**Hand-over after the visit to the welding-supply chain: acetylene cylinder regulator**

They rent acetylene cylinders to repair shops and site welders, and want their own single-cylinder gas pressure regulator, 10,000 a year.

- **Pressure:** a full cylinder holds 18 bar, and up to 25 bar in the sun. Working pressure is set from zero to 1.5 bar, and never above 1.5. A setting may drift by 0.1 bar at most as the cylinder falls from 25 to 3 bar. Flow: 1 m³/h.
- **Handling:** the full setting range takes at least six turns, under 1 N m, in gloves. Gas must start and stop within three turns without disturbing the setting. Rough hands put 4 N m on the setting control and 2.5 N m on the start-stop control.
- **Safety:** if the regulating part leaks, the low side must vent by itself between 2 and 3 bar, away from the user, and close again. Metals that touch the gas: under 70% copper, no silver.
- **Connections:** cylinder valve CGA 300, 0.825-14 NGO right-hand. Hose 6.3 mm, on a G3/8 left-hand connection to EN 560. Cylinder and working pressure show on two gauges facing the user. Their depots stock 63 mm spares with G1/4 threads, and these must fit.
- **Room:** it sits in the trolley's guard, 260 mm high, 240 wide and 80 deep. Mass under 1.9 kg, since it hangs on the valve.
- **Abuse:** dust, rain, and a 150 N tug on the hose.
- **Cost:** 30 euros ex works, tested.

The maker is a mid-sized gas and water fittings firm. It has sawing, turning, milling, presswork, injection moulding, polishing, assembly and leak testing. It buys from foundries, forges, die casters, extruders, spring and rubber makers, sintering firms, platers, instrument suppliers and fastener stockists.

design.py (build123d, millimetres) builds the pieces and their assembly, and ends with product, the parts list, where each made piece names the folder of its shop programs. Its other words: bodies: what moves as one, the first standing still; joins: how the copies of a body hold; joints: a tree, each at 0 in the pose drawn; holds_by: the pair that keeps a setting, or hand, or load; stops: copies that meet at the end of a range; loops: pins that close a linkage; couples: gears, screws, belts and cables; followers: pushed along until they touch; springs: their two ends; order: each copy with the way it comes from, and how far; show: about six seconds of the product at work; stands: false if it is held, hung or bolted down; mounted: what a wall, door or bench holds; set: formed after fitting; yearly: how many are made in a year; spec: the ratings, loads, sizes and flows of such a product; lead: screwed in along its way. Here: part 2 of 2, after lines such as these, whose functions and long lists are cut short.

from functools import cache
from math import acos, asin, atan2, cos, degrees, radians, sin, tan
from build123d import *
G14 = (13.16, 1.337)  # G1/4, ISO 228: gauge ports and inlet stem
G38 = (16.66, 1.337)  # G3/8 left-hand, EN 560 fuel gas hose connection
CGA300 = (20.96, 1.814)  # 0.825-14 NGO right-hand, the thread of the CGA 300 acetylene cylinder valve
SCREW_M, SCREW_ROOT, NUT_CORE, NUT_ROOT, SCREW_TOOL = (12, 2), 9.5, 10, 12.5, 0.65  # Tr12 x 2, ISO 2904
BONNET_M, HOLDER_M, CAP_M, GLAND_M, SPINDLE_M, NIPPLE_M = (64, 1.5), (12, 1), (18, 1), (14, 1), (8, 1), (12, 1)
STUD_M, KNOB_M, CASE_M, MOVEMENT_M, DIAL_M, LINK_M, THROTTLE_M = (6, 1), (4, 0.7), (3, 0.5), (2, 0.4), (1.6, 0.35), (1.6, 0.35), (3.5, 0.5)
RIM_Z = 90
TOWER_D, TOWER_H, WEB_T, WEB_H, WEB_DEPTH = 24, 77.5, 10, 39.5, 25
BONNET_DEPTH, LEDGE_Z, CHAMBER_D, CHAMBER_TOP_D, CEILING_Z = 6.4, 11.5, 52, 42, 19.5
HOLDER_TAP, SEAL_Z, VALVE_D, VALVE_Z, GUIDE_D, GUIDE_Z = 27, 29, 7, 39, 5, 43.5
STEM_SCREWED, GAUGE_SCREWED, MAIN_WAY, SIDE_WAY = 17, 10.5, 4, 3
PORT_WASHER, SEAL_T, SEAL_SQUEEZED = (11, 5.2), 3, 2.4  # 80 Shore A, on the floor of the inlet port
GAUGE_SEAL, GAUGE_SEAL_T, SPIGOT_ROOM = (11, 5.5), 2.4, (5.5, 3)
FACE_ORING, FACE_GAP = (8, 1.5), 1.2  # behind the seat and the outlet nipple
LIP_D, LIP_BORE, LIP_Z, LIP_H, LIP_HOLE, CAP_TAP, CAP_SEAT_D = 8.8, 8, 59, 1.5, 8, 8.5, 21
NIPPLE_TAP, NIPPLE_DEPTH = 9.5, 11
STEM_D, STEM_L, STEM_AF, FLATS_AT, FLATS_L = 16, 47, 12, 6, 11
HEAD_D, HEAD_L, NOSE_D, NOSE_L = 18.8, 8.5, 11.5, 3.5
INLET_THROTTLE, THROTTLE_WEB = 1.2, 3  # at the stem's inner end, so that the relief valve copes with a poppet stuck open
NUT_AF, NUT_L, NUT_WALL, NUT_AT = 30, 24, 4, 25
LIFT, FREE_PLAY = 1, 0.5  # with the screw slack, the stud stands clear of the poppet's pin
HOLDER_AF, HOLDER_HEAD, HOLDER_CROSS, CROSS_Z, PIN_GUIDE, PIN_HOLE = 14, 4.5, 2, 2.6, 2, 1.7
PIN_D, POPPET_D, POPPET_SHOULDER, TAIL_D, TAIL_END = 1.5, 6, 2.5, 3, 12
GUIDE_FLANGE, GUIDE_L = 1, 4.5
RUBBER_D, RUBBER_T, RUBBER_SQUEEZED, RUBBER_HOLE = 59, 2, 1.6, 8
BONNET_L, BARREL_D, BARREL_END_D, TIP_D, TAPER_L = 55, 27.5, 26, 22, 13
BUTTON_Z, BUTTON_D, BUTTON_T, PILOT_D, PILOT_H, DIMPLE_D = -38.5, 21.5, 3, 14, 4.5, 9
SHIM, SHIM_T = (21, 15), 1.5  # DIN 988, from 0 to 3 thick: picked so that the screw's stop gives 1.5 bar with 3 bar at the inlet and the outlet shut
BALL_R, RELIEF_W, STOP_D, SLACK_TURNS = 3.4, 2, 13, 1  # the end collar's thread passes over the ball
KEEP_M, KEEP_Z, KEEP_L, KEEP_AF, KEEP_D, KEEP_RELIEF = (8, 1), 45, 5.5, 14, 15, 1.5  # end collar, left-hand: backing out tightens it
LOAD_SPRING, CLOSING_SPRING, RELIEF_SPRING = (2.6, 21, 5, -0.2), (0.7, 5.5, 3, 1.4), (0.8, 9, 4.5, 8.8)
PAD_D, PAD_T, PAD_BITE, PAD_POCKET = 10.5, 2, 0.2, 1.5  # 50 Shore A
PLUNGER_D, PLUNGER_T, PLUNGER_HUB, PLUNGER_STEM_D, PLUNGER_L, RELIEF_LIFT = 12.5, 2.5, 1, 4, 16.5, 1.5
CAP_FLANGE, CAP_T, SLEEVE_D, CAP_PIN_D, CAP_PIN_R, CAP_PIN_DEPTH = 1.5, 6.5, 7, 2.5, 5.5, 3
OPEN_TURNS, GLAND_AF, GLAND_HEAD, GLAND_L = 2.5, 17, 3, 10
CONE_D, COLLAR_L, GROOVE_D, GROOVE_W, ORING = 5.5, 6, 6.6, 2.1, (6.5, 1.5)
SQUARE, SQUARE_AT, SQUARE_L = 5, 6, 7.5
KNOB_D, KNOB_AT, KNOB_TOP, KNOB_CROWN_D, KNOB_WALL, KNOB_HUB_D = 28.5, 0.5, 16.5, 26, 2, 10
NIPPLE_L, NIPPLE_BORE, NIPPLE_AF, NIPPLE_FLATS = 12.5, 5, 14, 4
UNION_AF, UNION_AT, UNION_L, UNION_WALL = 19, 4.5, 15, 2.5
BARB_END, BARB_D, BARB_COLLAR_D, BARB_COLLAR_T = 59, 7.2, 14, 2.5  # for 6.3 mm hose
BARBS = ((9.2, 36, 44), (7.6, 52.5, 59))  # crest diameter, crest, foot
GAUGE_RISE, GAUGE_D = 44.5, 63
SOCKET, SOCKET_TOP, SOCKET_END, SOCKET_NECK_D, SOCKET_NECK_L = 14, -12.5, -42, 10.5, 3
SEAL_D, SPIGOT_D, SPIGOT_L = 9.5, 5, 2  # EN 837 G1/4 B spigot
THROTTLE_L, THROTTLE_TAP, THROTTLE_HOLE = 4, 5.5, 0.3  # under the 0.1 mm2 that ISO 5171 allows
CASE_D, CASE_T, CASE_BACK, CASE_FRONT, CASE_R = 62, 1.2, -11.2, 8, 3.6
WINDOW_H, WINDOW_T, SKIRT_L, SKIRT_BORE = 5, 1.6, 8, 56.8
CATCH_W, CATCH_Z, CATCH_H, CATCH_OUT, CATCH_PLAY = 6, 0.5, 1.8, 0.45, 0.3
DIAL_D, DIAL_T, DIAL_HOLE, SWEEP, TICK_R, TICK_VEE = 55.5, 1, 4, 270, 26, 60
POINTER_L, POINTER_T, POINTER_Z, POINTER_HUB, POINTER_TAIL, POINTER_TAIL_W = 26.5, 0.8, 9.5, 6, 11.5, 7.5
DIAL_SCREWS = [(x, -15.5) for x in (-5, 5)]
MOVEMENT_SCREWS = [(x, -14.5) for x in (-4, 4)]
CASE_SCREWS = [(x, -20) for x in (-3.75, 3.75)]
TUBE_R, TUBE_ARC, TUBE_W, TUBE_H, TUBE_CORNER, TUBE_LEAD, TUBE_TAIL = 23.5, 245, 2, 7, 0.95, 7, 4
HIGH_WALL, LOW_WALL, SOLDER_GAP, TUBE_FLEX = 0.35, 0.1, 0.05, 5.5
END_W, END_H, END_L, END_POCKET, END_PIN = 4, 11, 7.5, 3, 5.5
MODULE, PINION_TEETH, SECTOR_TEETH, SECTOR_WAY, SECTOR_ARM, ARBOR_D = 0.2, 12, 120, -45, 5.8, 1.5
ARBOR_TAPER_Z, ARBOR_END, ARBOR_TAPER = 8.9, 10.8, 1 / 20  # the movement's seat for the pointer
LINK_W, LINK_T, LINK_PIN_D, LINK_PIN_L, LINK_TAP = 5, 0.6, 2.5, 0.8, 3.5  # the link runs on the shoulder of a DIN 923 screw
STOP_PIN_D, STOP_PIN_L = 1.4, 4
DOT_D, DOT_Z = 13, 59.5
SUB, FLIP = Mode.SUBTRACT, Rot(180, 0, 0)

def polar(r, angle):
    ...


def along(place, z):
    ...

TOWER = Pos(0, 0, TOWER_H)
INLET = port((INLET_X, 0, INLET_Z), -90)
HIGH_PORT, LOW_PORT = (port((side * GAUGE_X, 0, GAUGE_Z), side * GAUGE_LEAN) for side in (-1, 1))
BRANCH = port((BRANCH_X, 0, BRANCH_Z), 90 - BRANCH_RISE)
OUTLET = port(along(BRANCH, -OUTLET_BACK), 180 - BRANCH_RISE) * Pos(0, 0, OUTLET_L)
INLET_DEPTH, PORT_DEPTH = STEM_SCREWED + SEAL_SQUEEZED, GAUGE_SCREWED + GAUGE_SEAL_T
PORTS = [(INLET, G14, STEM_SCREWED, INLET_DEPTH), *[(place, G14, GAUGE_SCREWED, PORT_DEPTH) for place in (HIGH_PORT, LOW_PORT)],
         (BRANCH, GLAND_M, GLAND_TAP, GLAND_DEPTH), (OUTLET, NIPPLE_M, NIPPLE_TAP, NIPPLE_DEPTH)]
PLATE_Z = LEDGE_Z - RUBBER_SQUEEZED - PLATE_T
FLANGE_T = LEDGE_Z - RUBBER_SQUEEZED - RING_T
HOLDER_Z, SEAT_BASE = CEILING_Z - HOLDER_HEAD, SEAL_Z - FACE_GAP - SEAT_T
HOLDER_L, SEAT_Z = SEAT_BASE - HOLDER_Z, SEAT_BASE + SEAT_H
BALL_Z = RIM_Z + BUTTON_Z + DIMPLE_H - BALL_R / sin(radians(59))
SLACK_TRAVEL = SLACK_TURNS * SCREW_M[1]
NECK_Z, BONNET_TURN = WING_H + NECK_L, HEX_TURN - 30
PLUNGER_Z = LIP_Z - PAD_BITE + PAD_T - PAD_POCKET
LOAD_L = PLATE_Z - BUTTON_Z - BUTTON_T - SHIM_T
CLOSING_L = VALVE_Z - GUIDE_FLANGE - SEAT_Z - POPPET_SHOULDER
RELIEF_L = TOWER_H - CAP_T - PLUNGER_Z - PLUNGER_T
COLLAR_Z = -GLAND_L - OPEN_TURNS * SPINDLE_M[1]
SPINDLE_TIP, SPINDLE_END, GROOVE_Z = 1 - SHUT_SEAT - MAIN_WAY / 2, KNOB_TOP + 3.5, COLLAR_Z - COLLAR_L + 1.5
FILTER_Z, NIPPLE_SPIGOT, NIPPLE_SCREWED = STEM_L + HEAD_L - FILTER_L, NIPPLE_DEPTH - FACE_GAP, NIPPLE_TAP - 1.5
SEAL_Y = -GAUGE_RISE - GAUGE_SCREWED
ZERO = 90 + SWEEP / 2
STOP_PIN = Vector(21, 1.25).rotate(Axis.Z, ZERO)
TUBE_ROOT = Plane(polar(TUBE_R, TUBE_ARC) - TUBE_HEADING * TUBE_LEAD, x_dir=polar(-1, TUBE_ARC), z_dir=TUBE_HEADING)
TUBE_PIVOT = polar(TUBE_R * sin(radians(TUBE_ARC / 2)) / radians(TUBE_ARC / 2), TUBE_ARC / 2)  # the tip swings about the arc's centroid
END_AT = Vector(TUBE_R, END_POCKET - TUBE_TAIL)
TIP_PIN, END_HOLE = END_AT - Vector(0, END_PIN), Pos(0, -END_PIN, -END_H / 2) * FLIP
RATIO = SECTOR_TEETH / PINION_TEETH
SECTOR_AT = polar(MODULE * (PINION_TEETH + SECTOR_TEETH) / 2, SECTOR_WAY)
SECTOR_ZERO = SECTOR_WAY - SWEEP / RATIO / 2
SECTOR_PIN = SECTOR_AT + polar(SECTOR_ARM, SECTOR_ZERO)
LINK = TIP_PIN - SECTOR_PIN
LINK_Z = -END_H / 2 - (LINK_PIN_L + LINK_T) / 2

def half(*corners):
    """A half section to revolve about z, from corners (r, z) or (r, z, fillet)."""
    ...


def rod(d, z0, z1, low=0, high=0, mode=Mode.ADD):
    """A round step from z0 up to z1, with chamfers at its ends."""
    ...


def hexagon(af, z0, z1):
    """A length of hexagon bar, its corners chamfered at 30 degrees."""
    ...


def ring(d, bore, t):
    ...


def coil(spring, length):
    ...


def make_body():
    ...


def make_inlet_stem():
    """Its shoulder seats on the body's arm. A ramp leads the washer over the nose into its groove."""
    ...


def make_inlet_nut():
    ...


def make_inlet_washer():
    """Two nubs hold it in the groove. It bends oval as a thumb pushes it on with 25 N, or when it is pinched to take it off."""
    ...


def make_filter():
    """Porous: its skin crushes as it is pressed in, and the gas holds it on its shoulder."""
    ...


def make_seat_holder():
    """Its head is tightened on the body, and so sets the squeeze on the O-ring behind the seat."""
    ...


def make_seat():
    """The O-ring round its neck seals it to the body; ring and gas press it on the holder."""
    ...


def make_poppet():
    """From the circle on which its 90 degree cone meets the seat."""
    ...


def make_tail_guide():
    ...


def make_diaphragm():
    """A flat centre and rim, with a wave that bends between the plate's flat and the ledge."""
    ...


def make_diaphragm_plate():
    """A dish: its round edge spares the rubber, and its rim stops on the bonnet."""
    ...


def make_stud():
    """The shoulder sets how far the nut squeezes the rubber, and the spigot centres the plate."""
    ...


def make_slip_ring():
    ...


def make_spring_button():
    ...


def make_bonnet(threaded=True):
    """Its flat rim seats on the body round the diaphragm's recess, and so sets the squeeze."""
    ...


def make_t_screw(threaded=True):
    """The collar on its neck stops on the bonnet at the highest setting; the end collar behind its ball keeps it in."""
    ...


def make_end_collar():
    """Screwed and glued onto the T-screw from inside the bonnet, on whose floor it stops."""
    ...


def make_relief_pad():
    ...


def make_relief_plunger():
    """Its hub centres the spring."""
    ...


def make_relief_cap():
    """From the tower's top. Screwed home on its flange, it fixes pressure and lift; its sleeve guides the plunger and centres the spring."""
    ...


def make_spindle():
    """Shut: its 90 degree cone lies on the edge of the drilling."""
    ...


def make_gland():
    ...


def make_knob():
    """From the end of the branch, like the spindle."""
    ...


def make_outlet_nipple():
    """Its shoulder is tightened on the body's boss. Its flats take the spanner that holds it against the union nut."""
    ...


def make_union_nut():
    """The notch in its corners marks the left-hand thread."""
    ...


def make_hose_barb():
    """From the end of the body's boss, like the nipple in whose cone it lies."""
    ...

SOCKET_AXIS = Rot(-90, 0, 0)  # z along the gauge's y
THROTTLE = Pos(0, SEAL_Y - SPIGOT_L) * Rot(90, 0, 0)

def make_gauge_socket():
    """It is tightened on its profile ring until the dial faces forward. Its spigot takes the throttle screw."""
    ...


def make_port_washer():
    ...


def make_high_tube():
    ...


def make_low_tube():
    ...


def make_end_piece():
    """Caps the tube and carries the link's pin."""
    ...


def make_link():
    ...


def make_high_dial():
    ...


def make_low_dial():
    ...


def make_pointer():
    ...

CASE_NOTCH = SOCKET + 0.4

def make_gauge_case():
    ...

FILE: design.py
def make_window():
    r, skirt, bore, front = GAUGE_D / 2, CASE_D / 2 - CASE_T - 0.1, SKIRT_BORE / 2, CASE_FRONT + WINDOW_H
    end, out = CASE_FRONT - SKIRT_L, CASE_D / 2 - CASE_T + CATCH_OUT
    with BuildPart() as window:
        revolve(half((0, front), (r - 0.15, front, 2), (r, CASE_FRONT), (skirt, CASE_FRONT), (skirt - 0.1, end), (bore + 0.1, end),
                     (bore - 0.1, front - WINDOW_T, 0.8), (0, front - WINDOW_T)), Axis.Z)
        catches = revolve(half((bore + 0.5, CATCH_Z), (skirt - 0.2, CATCH_Z), (out, CATCH_Z + CATCH_H - 0.4), (out, CATCH_Z + CATCH_H), (bore + 0.5, CATCH_Z + CATCH_H)), Axis.Z, mode=Mode.PRIVATE)
        add(catches & Box(GAUGE_D, CATCH_W, GAUGE_D, mode=Mode.PRIVATE))
        with BuildSketch(Plane.XY.offset(end)):
            with Locations((0, -r)):
                Rectangle(CASE_NOTCH + 0.2, 12)
        extrude(amount=SOCKET / 2 + 0.2 - end, taper=1, mode=SUB)
    return window.part

# Bought parts
def teeth(count, numbers):
    """Corners of 20 degree involute teeth; tooth 0 points along x."""
    pitch = MODULE * count / 2
    base = pitch * cos(radians(20))

    def flank(r):
        a = acos(min(base / r, 1))
        return degrees((1.4 / count + tan(radians(20)) - radians(20)) - (tan(a) - a))

    radii = [pitch + MODULE * k for k in (-1.25, -0.4, 0.3, 0.9)]
    return [polar(r, 360 * n / count + side * flank(r)) for n in numbers for side in (-1, 1) for r in radii[::-side]]


def make_movement_frame():
    # Two plates on posts, without the hairspring between them
    posts, back = [(-6, -3), (10, 2)], -SOCKET / 2
    outline = [(-8, -6), (4, -10.5), (11.5, -11), (12.5, 4), (-8, 3)]
    with BuildPart() as frame:
        for z in (back - 1, 2):
            with BuildSketch(Plane.XY.offset(z)):
                Polygon(*outline, align=None)
                if z < 0:
                    with Locations((0, -11)):
                        Rectangle(SOCKET, 11.5)
            extrude(amount=1)
        with BuildSketch(Plane.XY.offset(back)):
            with Locations(*posts):
                Circle(1.25)
        extrude(amount=2 - back)
        with Locations((0, 0), SECTOR_AT):
            Hole(ARBOR_D / 2 + 0.02)
        with Locations(*MOVEMENT_SCREWS):
            Hole(MOVEMENT_M[0] / 2 + 0.1)
    return frame.part


def make_movement_sector():
    # The arm's length is set to calibrate the span, and is drawn fixed
    with BuildPart() as sector:
        rod(ARBOR_D, -8, 3)
        rod(2.5, -6.95, 1.95)
        with BuildSketch(Plane.XY.offset(-END_H / 2)):
            Polygon((0, 0), *[-p for p in teeth(SECTOR_TEETH, range(-8, 7))], align=None)
            SlotCenterPoint((SECTOR_ARM / 2, 0), (0, 0), END_W)
            with Locations((SECTOR_ARM, 0)):
                Circle(LINK_M[0] / 2, mode=SUB)
        extrude(amount=1)
    return sector.part


def make_movement_pinion():
    with BuildPart() as pinion:
        tip = ARBOR_D - ARBOR_TAPER * (ARBOR_END - ARBOR_TAPER_Z)
        revolve(half((0, -8), (ARBOR_D / 2, -8), (ARBOR_D / 2, ARBOR_TAPER_Z), (tip / 2, ARBOR_END), (0, ARBOR_END)), Axis.Z)
        rod(2.5, -3.5, 1.95)
        with BuildSketch(Plane.XY.offset(-6.95)):
            Polygon(*teeth(PINION_TEETH, range(PINION_TEETH)), align=None)
        extrude(amount=3.45)
    return pinion.part


def pan_screw(d, length, head_d, head_h):
    with BuildPart() as screw:
        rod(d, -length, 0, low=0.12 * d)
        revolve(half((0, 0), (head_d / 2, 0), (head_d / 2, head_h, 0.6 * head_h), (0, head_h)), Axis.Z)
        with Locations((0, 0, head_h)):
            for turn in (0, 90):
                Box(0.55 * head_d, 0.13 * head_d, head_h, rotation=(0, 0, turn), mode=SUB)
    return screw.part


def hex_nut(d, af, height):
    with BuildPart() as nut:
        add(hexagon(af, 0, height))
        Hole(d / 2)
    return nut.part


def make_stud_nut():
    with BuildPart() as nut:
        add(hex_nut(6, 10, 5.2))
        rod(9.4, 5.2, 7, high=0.7)
        Hole(3)
    return nut.part


def make_grooved_pin():
    with BuildPart() as pin:
        rod(STOP_PIN_D, 0, STOP_PIN_L, high=0.15)
        revolve(half((0, -0.8), (1.3, -0.8, 0.7), (1.3, 0), (0, 0)), Axis.Z)
    return pin.part


def slotted_screw(d, length, head_d, head_h, shoulder=None, bore=None):
    """From the face that seats; a shoulder (diameter, length) lies between that and the head."""
    under = shoulder[1] if shoulder else 0
    with BuildPart() as screw:
        rod(d, -length, 0, low=0.12 * d)
        rod(head_d, under, under + head_h, high=0.2)
        if shoulder:
            rod(shoulder[0], 0, under)
        if bore:
            Hole(bore / 2)
        with Locations((0, 0, under + head_h)):
            Box(head_d, 0.5, head_h, mode=SUB)
    return screw.part


def make_gauge_seal():
    """As crushed: its two edges are pressed flat."""
    (r, bore), t, edge = (d / 2 for d in GAUGE_SEAL), GAUGE_SEAL_T, (SEAL_D + SPIGOT_D) / 4
    with BuildPart() as seal:
        revolve(half((bore, 0.4 * t), (edge - 0.3, 0), (edge + 0.5, 0), (r, 0.4 * t), (r, 0.6 * t), (edge + 0.5, t), (edge - 0.3, t), (bore, 0.6 * t)), Axis.Z)
    return seal.part


def o_ring(size):
    with BuildPart() as seal:
        Torus(sum(size) / 2, size[1] / 2)
    return seal.part


def make_red_dot():
    with BuildPart() as dot:
        add(Pos(0, 0, -DOT_D) * ring(TOWER_D + 0.2, TOWER_D, 2 * DOT_D))
        with BuildSketch(Plane.XZ):
            Circle(DOT_D / 2)
        extrude(amount=TOWER_D, mode=Mode.INTERSECT)
    return dot.part


def up(z):
    return Pos(0, 0, RIM_Z + z)


inlet, branch, outlet = (up(0) * place for place in (INLET, BRANCH, OUTLET))
gauges = [up(0) * place * Pos(0, 0, GAUGE_RISE) * Rot(90, 0, 0) for place in (HIGH_PORT, LOW_PORT)]

if __name__ == "__main__":
    socket, gauge_seal, end_piece, link, pointer = make_gauge_socket(), make_gauge_seal(), make_end_piece(), make_link(), make_pointer()
    case, window, pin, face_ring = make_gauge_case(), make_window(), make_grooved_pin(), o_ring(FACE_ORING)
    link_pin = slotted_screw(LINK_M[0], 2.5, 4.5, 0.9, shoulder=(LINK_PIN_D, LINK_PIN_L))
    throttle = slotted_screw(THROTTLE_M[0], THROTTLE_L, 4.8, 1.2, bore=THROTTLE_HOLE)
    frame, sector, pinion = make_movement_frame(), make_movement_sector(), make_movement_pinion()
    dial_screw, movement_screw, case_screw = pan_screw(1.6, 4, 3.2, 1.3), pan_screw(2, 4, 4, 1.6), pan_screw(3, 8, 5.6, 2.4)
    spacer = ring(6, 3.2, -SOCKET / 2 - CASE_BACK - CASE_T)
    assembly = Compound(children=[
        up(0) * make_body(),  # Body-1
        up(DOT_Z) * make_red_dot(),  # Red dot-1

        inlet * Pos(0, 0, (SEAL_SQUEEZED - SEAL_T) / 2 - INLET_DEPTH) * make_port_washer(),  # Port washer-1
        inlet * make_inlet_stem(),  # Inlet stem-1
        inlet * Pos(0, 0, NUT_AT) * Rot(0, 0, 30) * make_inlet_nut(),  # Inlet nut-1
        inlet * Pos(0, 0, STEM_L + HEAD_L) * make_inlet_washer(),  # Inlet washer-1
        inlet * Pos(0, 0, FILTER_Z) * make_filter(),  # Filter-1
        up(VALVE_Z - GUIDE_FLANGE) * make_tail_guide(),  # Tail guide-1
        up(SEAT_Z + POPPET_SHOULDER) * coil(CLOSING_SPRING, CLOSING_L),  # Closing spring-1
        up(SEAT_Z) * make_poppet(),  # Poppet-1
        up(SEAL_Z - FACE_GAP / 2) * face_ring,  # Face O-ring-1

        up(SEAT_BASE) * make_seat(),  # Seat-1
        up(HOLDER_Z) * make_seat_holder(),  # Seat holder-1
        up(LEDGE_Z) * make_stud(),  # Stud-1
        up(LEDGE_Z - (RUBBER_T + RUBBER_SQUEEZED) / 2) * make_diaphragm(),  # Diaphragm-1
        up(PLATE_Z) * make_diaphragm_plate(),  # Diaphragm plate-1
        up(PLATE_Z) * FLIP * make_stud_nut(),  # Stud nut-1
        up(FLANGE_T) * make_slip_ring(),  # Slip ring-1
        up(PLATE_Z - LOAD_L) * coil(LOAD_SPRING, LOAD_L),  # Load spring-1
        up(BUTTON_Z + BUTTON_T) * ring(*SHIM, SHIM_T),  # Setting shim-1
        up(BUTTON_Z) * make_spring_button(),  # Spring button-1
        up(0) * Rot(0, 0, BONNET_TURN) * make_bonnet(),  # Bonnet-1
        Location() * make_t_screw(),  # T-screw-1
        Pos(0, 0, KEEP_Z) * make_end_collar(),  # End collar-1
        up(LIP_Z - PAD_BITE) * make_relief_pad(),  # Relief pad-1
        up(PLUNGER_Z) * make_relief_plunger(),  # Relief plunger-1
        up(PLUNGER_Z + PLUNGER_T) * coil(RELIEF_SPRING, RELIEF_L),  # Relief spring-1
        up(TOWER_H) * make_relief_cap(),  # Relief cap-1
        branch * make_spindle(),  # Spindle-1
        branch * Pos(0, 0, GROOVE_Z + GROOVE_W / 2) * o_ring(ORING),  # O-ring-1
        branch * make_gland(),  # Gland-1
        branch * make_knob(),  # Knob-1
        branch * Pos(0, 0, KNOB_TOP) * hex_nut(4, 7, 3.2),  # Knob nut-1
        outlet * Pos(0, 0, FACE_GAP / 2 - NIPPLE_DEPTH) * face_ring,  # Face O-ring-2
        outlet * make_outlet_nipple(),  # Outlet nipple-1
        outlet * make_hose_barb(),  # Hose barb-1
        outlet * Pos(0, 0, UNION_AT) * Rot(0, 0, 45) * make_union_nut(),  # Union nut-1
        gauges[0] * make_high_tube(),  # High tube-1
        gauges[1] * make_low_tube(),  # Low tube-1
        gauges[0] * Pos(0, 0, SOCKET / 2) * make_high_dial(),  # High dial-1
        gauges[1] * Pos(0, 0, SOCKET / 2) * make_low_dial(),  # Low dial-1
        *[g * socket for g in gauges],  # Gauge socket
        *[g * THROTTLE * throttle for g in gauges],  # Throttle screw
        *[up(0) * place * Pos(0, 0, -PORT_DEPTH) * gauge_seal for place in (HIGH_PORT, LOW_PORT)],  # Gauge seal
        *[g * Pos(END_AT) * end_piece for g in gauges],  # End piece
        *[g * frame for g in gauges],  # Movement frame
        *[g * Pos(SECTOR_AT) * Rot(0, 0, SECTOR_ZERO) * sector for g in gauges],  # Movement sector
        *[g * Rot(0, 0, SECTOR_WAY + SWEEP / 2 + 180 / PINION_TEETH) * pinion for g in gauges],  # Movement pinion
        *[g * Pos(SECTOR_PIN) * Pos(0, 0, LINK_Z) * Rot(0, 0, degrees(atan2(LINK.Y, LINK.X))) * link for g in gauges],  # Link
        *[g * Pos(at) * Pos(0, 0, -END_H / 2) * FLIP * link_pin for g in gauges for at in (TIP_PIN, SECTOR_PIN)],  # Link pin
        *[g * Pos(STOP_PIN) * Pos(0, 0, SOCKET / 2) * pin for g in gauges],  # Stop pin
        *[g * Pos(0, 0, POINTER_Z) * Rot(0, 0, ZERO) * pointer for g in gauges],  # Pointer
        *[g * case for g in gauges],  # Gauge case
        *[g * window for g in gauges],  # Window
        *[g * Pos(x, y, SOCKET / 2 + DIAL_T) * dial_screw for g in gauges for x, y in DIAL_SCREWS],  # Dial screw
        *[g * Pos(x, y, -SOCKET / 2 - 1) * FLIP * movement_screw for g in gauges for x, y in MOVEMENT_SCREWS],  # Movement screw
        *[g * Pos(x, y, CASE_BACK + CASE_T) * spacer for g in gauges for x, y in CASE_SCREWS],  # Spacer
        *[g * Pos(x, y, CASE_BACK) * FLIP * case_screw for g in gauges for x, y in CASE_SCREWS],  # Case screw
    ])


def made(name, material, finish, **more):
    return name, {"folder": name.lower().replace(" ", "_").replace("-", "_"), "material": material, "finish": finish, "threads": THREADS.get(name, []), **more}


def thread(size, start, end, place=Pos(), male=False):
    return {"male": male, "d": size[0], "pitch": size[1], "from": along(place, start), "to": along(place, end)}


def axis(place):
    return along(place, 1) - place.position


def at(z):
    return [0, 0, RIM_Z + z]


def put(names, way, travel):
    return {"put": names.split(", "), "from": way, "travel": travel}


def hinge(name, on, moves, gauge, point, **more):
    return {"name": name, "type": "hinge", "on": on, "moves": moves, "at": (gauge * Pos(point)).position, "axis": axis(gauge), **more}


def slide(name, moves, z, travel, **more):
    return {"name": name, "type": "slide", "on": "body", "moves": moves, "at": at(z), "axis": UP, "range": travel, **more}


def gauge_steps(n, side, g):
    def two(name):
        return f"{name}-{2 * n - 1}, {name}-{2 * n}"

    front, back = axis(g), -axis(g)
    return {"group": f"{side} gauge", "steps": [
        {"put": [f"Gauge socket-{n}"]},
        put(f"{side.title()} tube-1", axis(g * TUBE_ROOT.location), 5),
        put(f"End piece-{n}", axis(g * THROTTLE), 4), put(f"Throttle screw-{n}", axis(g * THROTTLE), 6),
        put(f"Movement frame-{n}, Movement sector-{n}, Movement pinion-{n}", back, 25),
        put(two("Movement screw"), back, 8), put(f"Link-{n}", back, 8), put(two("Link pin"), back, 8),
        {"group": f"{side} dial", "steps": [{"put": [f"{side.title()} dial-1"]}, put(f"Stop pin-{n}", back, 6)]},
        put(f"@{side} dial", front, 10), put(two("Dial screw"), front, 8),
        put(f"Pointer-{n}", front, 6),  # pushed onto the taper, with an anvil under the arbor's far end; the gauge is then calibrated
        put(two("Spacer"), back, 8), put(f"Gauge case-{n}", back, 25), put(two("Case screw"), back, 12), put(f"Window-{n}", front, 12)]}


UP, DOWN, BAR, FORGED = [0, 0, 1], [0, 0, -1], "brass C360", "brass CW617N"
SIDES = [(1, "high", gauges[0]), (2, "low", gauges[1])]
SET_TRAVEL, NUT_TRAVEL = RIM_Z - BONNET_L - NECK_Z, STEM_L - NUT_AT - NUT_WALL
SET_TURNS = SET_TRAVEL / SCREW_M[1]
FLOWING = {"set": 360 * SET_TURNS, "diaphragm": FREE_PLAY + LIFT, "shut-off": 360 * OPEN_TURNS}
MOVEMENT = {"bought": "gauge movement 10:1 with hairspring and adjustable arm", "material": "brass C260", "finish": "brass"}
BRASS, STAINLESS = {"material": BAR, "finish": "brass"}, {"material": "stainless steel 304", "finish": "stainless steel"}
THREADS = {  # G3/8 and the end collar's thread are cut left-hand and listed without their hand
    "Body": [thread(BONNET_M, 0, BONNET_DEPTH), thread(HOLDER_M, CEILING_Z, HOLDER_TAP), thread(CAP_M, -CAP_FLANGE, -CAP_TAP, TOWER),
             *[thread(size, 0, -tapped, place) for place, size, tapped, _ in PORTS]],
    "Bonnet": [thread(BONNET_M, FLANGE_T, 0, male=True)],
    "T-screw": [thread(KEEP_M, BALL_Z, KEEP_Z + KEEP_RELIEF, male=True)],
    "End collar": [thread(KEEP_M, 0, KEEP_L)],
    "Inlet stem": [thread(G14, 1.5 - STEM_SCREWED, -2, male=True)],
    "Inlet nut": [thread(CGA300, NUT_L, NUT_WALL + 3)],
    "Seat holder": [thread(HOLDER_M, HOLDER_L - 1, HOLDER_HEAD + 1.5, male=True)],
    "Relief cap": [thread(CAP_M, -CAP_T, -CAP_FLANGE - 1.5, male=True)],
    "Gland": [thread(GLAND_M, 1.5 - GLAND_L, -1.5, male=True), thread(SPINDLE_M, GLAND_HEAD, -GLAND_L)],
    "Spindle": [thread(SPINDLE_M, SQUARE_AT, COLLAR_Z + 2, male=True), thread(KNOB_M, SPINDLE_END, SQUARE_AT + SQUARE_L + 2, male=True)],
    "Outlet nipple": [thread(G38, NIPPLE_L, 0, male=True), thread(NIPPLE_M, -NIPPLE_SCREWED, -1.5, male=True)],
    "Union nut": [thread(G38, 0, UNION_L - UNION_WALL - 2.5)],
    "Gauge socket": [thread(G14, SEAL_Y + 2, SOCKET_END - SOCKET_NECK_L, SOCKET_AXIS, True)],
}
product = {
    "name": "Acetylene pressure regulator",
    "yearly": 10000,
    "pieces": dict([
        *[made(n, FORGED, "brass") for n in ("Body", "Bonnet", "T-screw")],
        *[made(n, BAR, "brass") for n in ("Inlet stem", "Inlet nut", "Seat holder", "Poppet", "Stud", "End collar", "Relief plunger", "Relief cap", "Spindle", "Gland", "Outlet nipple", "Union nut", "Hose barb", "Gauge socket", "End piece")],
        made("Inlet washer", "PA6", "white plastic"),
        *[made(n, "acetal (POM)", "white plastic") for n in ("Seat", "Tail guide")],
        *[made(n, "stainless steel 304", "stainless steel") for n in ("Closing spring", "Relief spring")],
        *[made(n, "stainless spring steel 301", "stainless steel") for n in ("High tube", "Low tube")],
        *[made(n, "aluminium 5052-H32", "white paint", inside="black paint") for n in ("High dial", "Low dial")],
        made("Link", "brass C260", "brass"),
        made("Gauge case", "aluminium 5052-H32", "brass"),  # anodised in a brass colour
        made("Filter", "sintered stainless steel", "stainless steel"),
        made("Diaphragm", "rubber CR", "black rubber"),
        *[made(n, "rubber EPDM", "black rubber") for n in ("Relief pad", "Port washer")],
        made("Spring button", "free-cutting steel 11SMnPb30", "zinc steel"),
        made("Diaphragm plate", "steel DC01", "zinc steel"),
        made("Slip ring", "PP", "white plastic"),
        made("Load spring", "spring steel", "blackened steel"),
        made("Knob", "zinc", "chrome"),
        made("Pointer", "aluminium 1050-H14", "black paint"),
        made("Window", "PC", "clear"),
        ("Movement frame", MOVEMENT), ("Movement pinion", MOVEMENT),
        ("Movement sector", {**MOVEMENT, "threads": [thread(LINK_M, 0, 1, Pos(SECTOR_ARM, 0, -END_H / 2))]}),
        ("Link pin", {"bought": "slotted shoulder screw DIN 923 M1.6 x 0.8", **STAINLESS, "threads": [thread(LINK_M, 0, -2.5, male=True)]}),
        ("Stop pin", {"bought": "round-head grooved pin ISO 8746 1.4 x 4", **STAINLESS}),
        ("Throttle screw", {"bought": "gauge throttle screw M3.5 x 0.5, orifice 0.3", **BRASS, "threads": [thread(THROTTLE_M, 0, -THROTTLE_L, male=True)]}),
        ("Gauge seal", {"bought": "gauge profile sealing ring G1/4, 11 x 5.5 x 3.2, crushes for one further turn", "material": "aluminium 1050-H14", "finish": "aluminium"}),
        ("Spacer", {"bought": "spacer sleeve 3.2 x 6 x 3", **BRASS}),
        ("Setting shim", {"bought": "shim ring DIN 988 15 x 21 x 1.5", "material": "steel DC01", "finish": "zinc steel"}),
        ("Red dot", {"bought": "self-adhesive dot 13 mm", "material": "PVC", "finish": "#e03428 plastic"}),
        ("O-ring", {"bought": "ORING 6.5x1.5", "material": "rubber EPDM"}),
        ("Face O-ring", {"bought": "ORING 8x1.5", "material": "rubber EPDM"}),
        ("Stud nut", {"bought": "ISO7040 M6"}),
        ("Knob nut", {"bought": "ISO4032 M4", "finish": "brass"}),
        ("Dial screw", {"bought": "ISO7045 M1.6x4", "finish": "brass"}),
        ("Movement screw", {"bought": "ISO7045 M2x4"}),
        ("Case screw", {"bought": "ISO7045 M3x8"}),
    ]),
    "bodies": {
        "body": ["Body-1"], "screw": ["T-screw-1", "End collar-1"], "button": ["Spring button-1", "Setting shim-1"], "poppet": ["Poppet-1"], "nut": ["Inlet nut-1"],
        "plate": ["Stud-1", "Diaphragm plate-1", "Stud nut-1"],
        "plunger": ["Relief plunger-1", "Relief pad-1"],
        "spindle": ["Spindle-1", "O-ring-1", "Knob-1", "Knob nut-1"],
        **{f"{side} {body}": copies for n, side, _ in SIDES for body, copies in (
            ("tip", [f"End piece-{n}", f"Link pin-{2 * n - 1}"]), ("link", [f"Link-{n}"]),
            ("sector", [f"Movement sector-{n}", f"Link pin-{2 * n}"]), ("pointer", [f"Movement pinion-{n}", f"Pointer-{n}"]))},
    },
    "joins": [
        ["Red dot-1", "Body-1", "glue"], ["Filter-1", "Inlet stem-1", "press"], ["Inlet washer-1", "Inlet stem-1", "snap"], ["Relief pad-1", "Relief plunger-1", "press"],
        ["End collar-1", "T-screw-1", "glue"],
        *[[name, "Body-1", "glue"] for name in ("Inlet stem-1", "Seat holder-1", "Outlet nipple-1", "Gauge socket-1", "Gauge socket-2", "Gland-1", "Relief cap-1")],
        ["Knob nut-1", "Spindle-1", "glue"],
        *[join for n, side, _ in SIDES for join in (  # the solder is free of silver
            [f"{side.title()} tube-1", f"Gauge socket-{n}", "solder"], [f"{side.title()} tube-1", f"End piece-{n}", "solder"],
            [f"Stop pin-{n}", f"{side.title()} dial-1", "press"], [f"Pointer-{n}", f"Movement pinion-{n}", "press"], [f"Window-{n}", f"Gauge case-{n}", "snap"])],
    ],

    "joints": [
        {"name": "set", "type": "screw", "on": "body", "moves": "screw", "at": at(-BONNET_L), "axis": UP, "pitch": SCREW_M[1], "range": [-360 * SLACK_TURNS, 360 * SET_TURNS]},
        slide("load", "button", BUTTON_Z, [-SLACK_TRAVEL, SET_TRAVEL]),
        slide("diaphragm", "plate", LEDGE_Z, [-FREE_PLAY, FREE_PLAY + LIFT], holds_by="load", after={"set": 720}),
        slide("poppet", "poppet", SEAT_Z, [0, LIFT]),
        slide("relief", "plunger", LIP_Z, [0, RELIEF_LIFT], holds_by="load"),
        {"name": "shut-off", "type": "screw", "on": "body", "moves": "spindle", "at": branch.position, "axis": axis(branch), "pitch": SPINDLE_M[1], "range": [0, 360 * OPEN_TURNS]},
        {"name": "couple", "type": "turn-slide", "on": "body", "moves": "nut", "at": inlet.position, "axis": axis(inlet), "range": {"slide": [-NUT_AT, NUT_TRAVEL]}, "holds_by": "hand"},
        *[joint for n, side, g in SIDES for joint in (  # a tube bends along its whole arc
            hinge(f"{side} pressure", "body", f"{side} tip", g, TUBE_PIVOT, range=[0, TUBE_FLEX], flexes=f"{side.title()} tube-1", holds_by="load"),
            hinge(f"{side} link", f"{side} tip", f"{side} link", g, TIP_PIN + (0, 0, LINK_Z)),
            hinge(f"{side} sector", "body", f"{side} sector", g, SECTOR_AT),
            hinge(f"{side} pointer", "body", f"{side} pointer", g, (0, 0, 0)))],
    ],
    "loops": [{"between": [f"{side} link", f"{side} sector"], "at": (g * Pos(SECTOR_PIN + (0, 0, LINK_Z))).position, "axis": axis(g)} for _, side, g in SIDES],
    "couples": [{"follows": f"{side} pointer", "drive": f"{side} sector", "ratio": -RATIO, "between": [f"Movement pinion-{n}", f"Movement sector-{n}"]} for n, side, _ in SIDES],
    "followers": [{"joint": "load", "between": ["Spring button-1", "T-screw-1"], "toward": -1}, {"joint": "poppet", "between": ["Poppet-1", "Stud-1"], "toward": -1}],
    "stops": [
        {"joint": "load", "at": -SLACK_TRAVEL, "between": ["Spring button-1", "Bonnet-1"]}, {"joint": "poppet", "at": 0, "between": ["Poppet-1", "Seat-1"]},
        {"joint": "diaphragm", "at": FREE_PLAY + LIFT, "between": ["Stud-1", "Seat holder-1"]}, {"joint": "diaphragm", "at": -FREE_PLAY, "between": ["Diaphragm plate-1", "Bonnet-1"]},
        {"joint": "set", "at": -360 * SLACK_TURNS, "between": ["End collar-1", "Bonnet-1"]}, {"joint": "set", "at": 360 * SET_TURNS, "between": ["T-screw-1", "Bonnet-1"]},
        {"joint": "relief", "at": RELIEF_LIFT, "between": ["Relief plunger-1", "Relief cap-1"]},
        {"joint": "shut-off", "at": 0, "between": ["Spindle-1", "Body-1"]}, {"joint": "shut-off", "at": 360 * OPEN_TURNS, "between": ["Spindle-1", "Gland-1"]},
    ],

    "springs": [
        {"copy": "Load spring-1", "from": ["button", at(PLATE_Z - LOAD_L)], "to": ["plate", at(PLATE_Z)]},
        {"copy": "Closing spring-1", "from": ["poppet", at(SEAT_Z + POPPET_SHOULDER)], "to": ["body", at(VALVE_Z - GUIDE_FLANGE)]},
        {"copy": "Relief spring-1", "from": ["plunger", at(PLUNGER_Z + PLUNGER_T)], "to": ["body", at(TOWER_H - CAP_T)]},
        *[{"copy": f"{side.title()} tube-1", "from": ["body", (g * Pos(TUBE_ROOT.origin)).position], "to": [f"{side} tip", (g * Pos(TUBE_R, -TUBE_TAIL)).position]} for _, side, g in SIDES],
    ],
    "order": [
        {"put": ["Body-1"]}, *[put(name, axis(outlet), 15) for name in ("Face O-ring-2", "Outlet nipple-1")],
        *[put(name, DOWN, 50) for name in ("Tail guide-1", "Closing spring-1", "Poppet-1", "Face O-ring-1", "Seat-1", "Seat holder-1")],
        {"group": "diaphragm", "steps": [{"put": ["Stud-1"]}, *[put(name, DOWN, 12) for name in ("Diaphragm-1", "Diaphragm plate-1", "Stud nut-1")]]},
        *[put(name, DOWN, 20) for name in ("@diaphragm", "Slip ring-1", "Load spring-1", "Setting shim-1", "Spring button-1")],
        {"group": "bonnet", "steps": [{"put": ["Bonnet-1"]}, {**put("T-screw-1", DOWN, 20), "lead": SCREW_M[1], "at": at(-BONNET_L)}, put("End collar-1", UP, 55)]},
        put("@bonnet", DOWN, 60),
        {"group": "inlet", "steps": [{"put": ["Inlet stem-1"]}, put("Filter-1", axis(inlet), 10), put("Inlet nut-1", -axis(inlet), 70), put("Inlet washer-1", axis(inlet), 8)]},
        put("Port washer-1", axis(inlet), 22), put("@inlet", axis(inlet), 22),
        {"group": "plunger", "steps": [{"put": ["Relief plunger-1"]}, put("Relief pad-1", DOWN, 5)]},
        *[put(name, UP, 20) for name in ("@plunger", "Relief spring-1", "Relief cap-1")],
        {"group": "spindle", "steps": [{"put": ["Spindle-1"]}, put("O-ring-1", -axis(branch), 15), put("Gland-1", axis(branch), 35)]},
        *[put(name, axis(branch), 32) for name in ("@spindle", "Knob-1", "Knob nut-1")],
        *[put(name, axis(outlet), 60) for name in ("Hose barb-1", "Union nut-1")],
        *[step for n, side, g in SIDES for step in (
            gauge_steps(n, side, g), *[put(name, axis(g * SOCKET_AXIS), 18) for name in (f"Gauge seal-{n}", f"@{side} gauge")])],
        put("Red dot-1", [0, -1, 0], 10),
    ],
    "show": [
        {"move": {"couple.slide": NUT_TRAVEL, "couple.turn": 360}, "seconds": 1},
        {"move": {"high pressure": 0.45 * TUBE_FLEX}, "seconds": 0.8},
        {"move": {"set": 360 * SET_TURNS * 0.75, "low pressure": 0.45 * TUBE_FLEX}, "seconds": 2.5},
        {"move": {"shut-off": 360 * OPEN_TURNS, "diaphragm": FREE_PLAY + 0.6 * LIFT, "low pressure": 0.42 * TUBE_FLEX}, "seconds": 1.7},
    ],
    "stands": False,
    "mounted": ["Inlet stem-1"],
    "spec": {
        "loads": [{"in": "Inlet stem-1", "bar": 25}, {"in": "High tube-1", "bar": 40}, {"in": "Low tube-1", "bar": 3},
                  {"joint": "set", "newton_metres": 4}, {"joint": "shut-off", "newton_metres": 2.5},
                  {"on": "Hose barb-1", "newtons": 150, "way": [0, -1, 0], "at": along(outlet, BARBS[1][1])}],
        "mates": [["Outlet nipple-1", "G3/8"]],
        "flows": [{"of": "acetylene", "bar": 25, "in": along(inlet, STEM_L), "out": along(outlet, BARB_END - 2), "bore": INLET_THROTTLE, "open": FLOWING, "shut": {**FLOWING, **shut}}
                  for shut in ({"set": 0, "diaphragm": 0}, {"shut-off": 0})],
    },
}
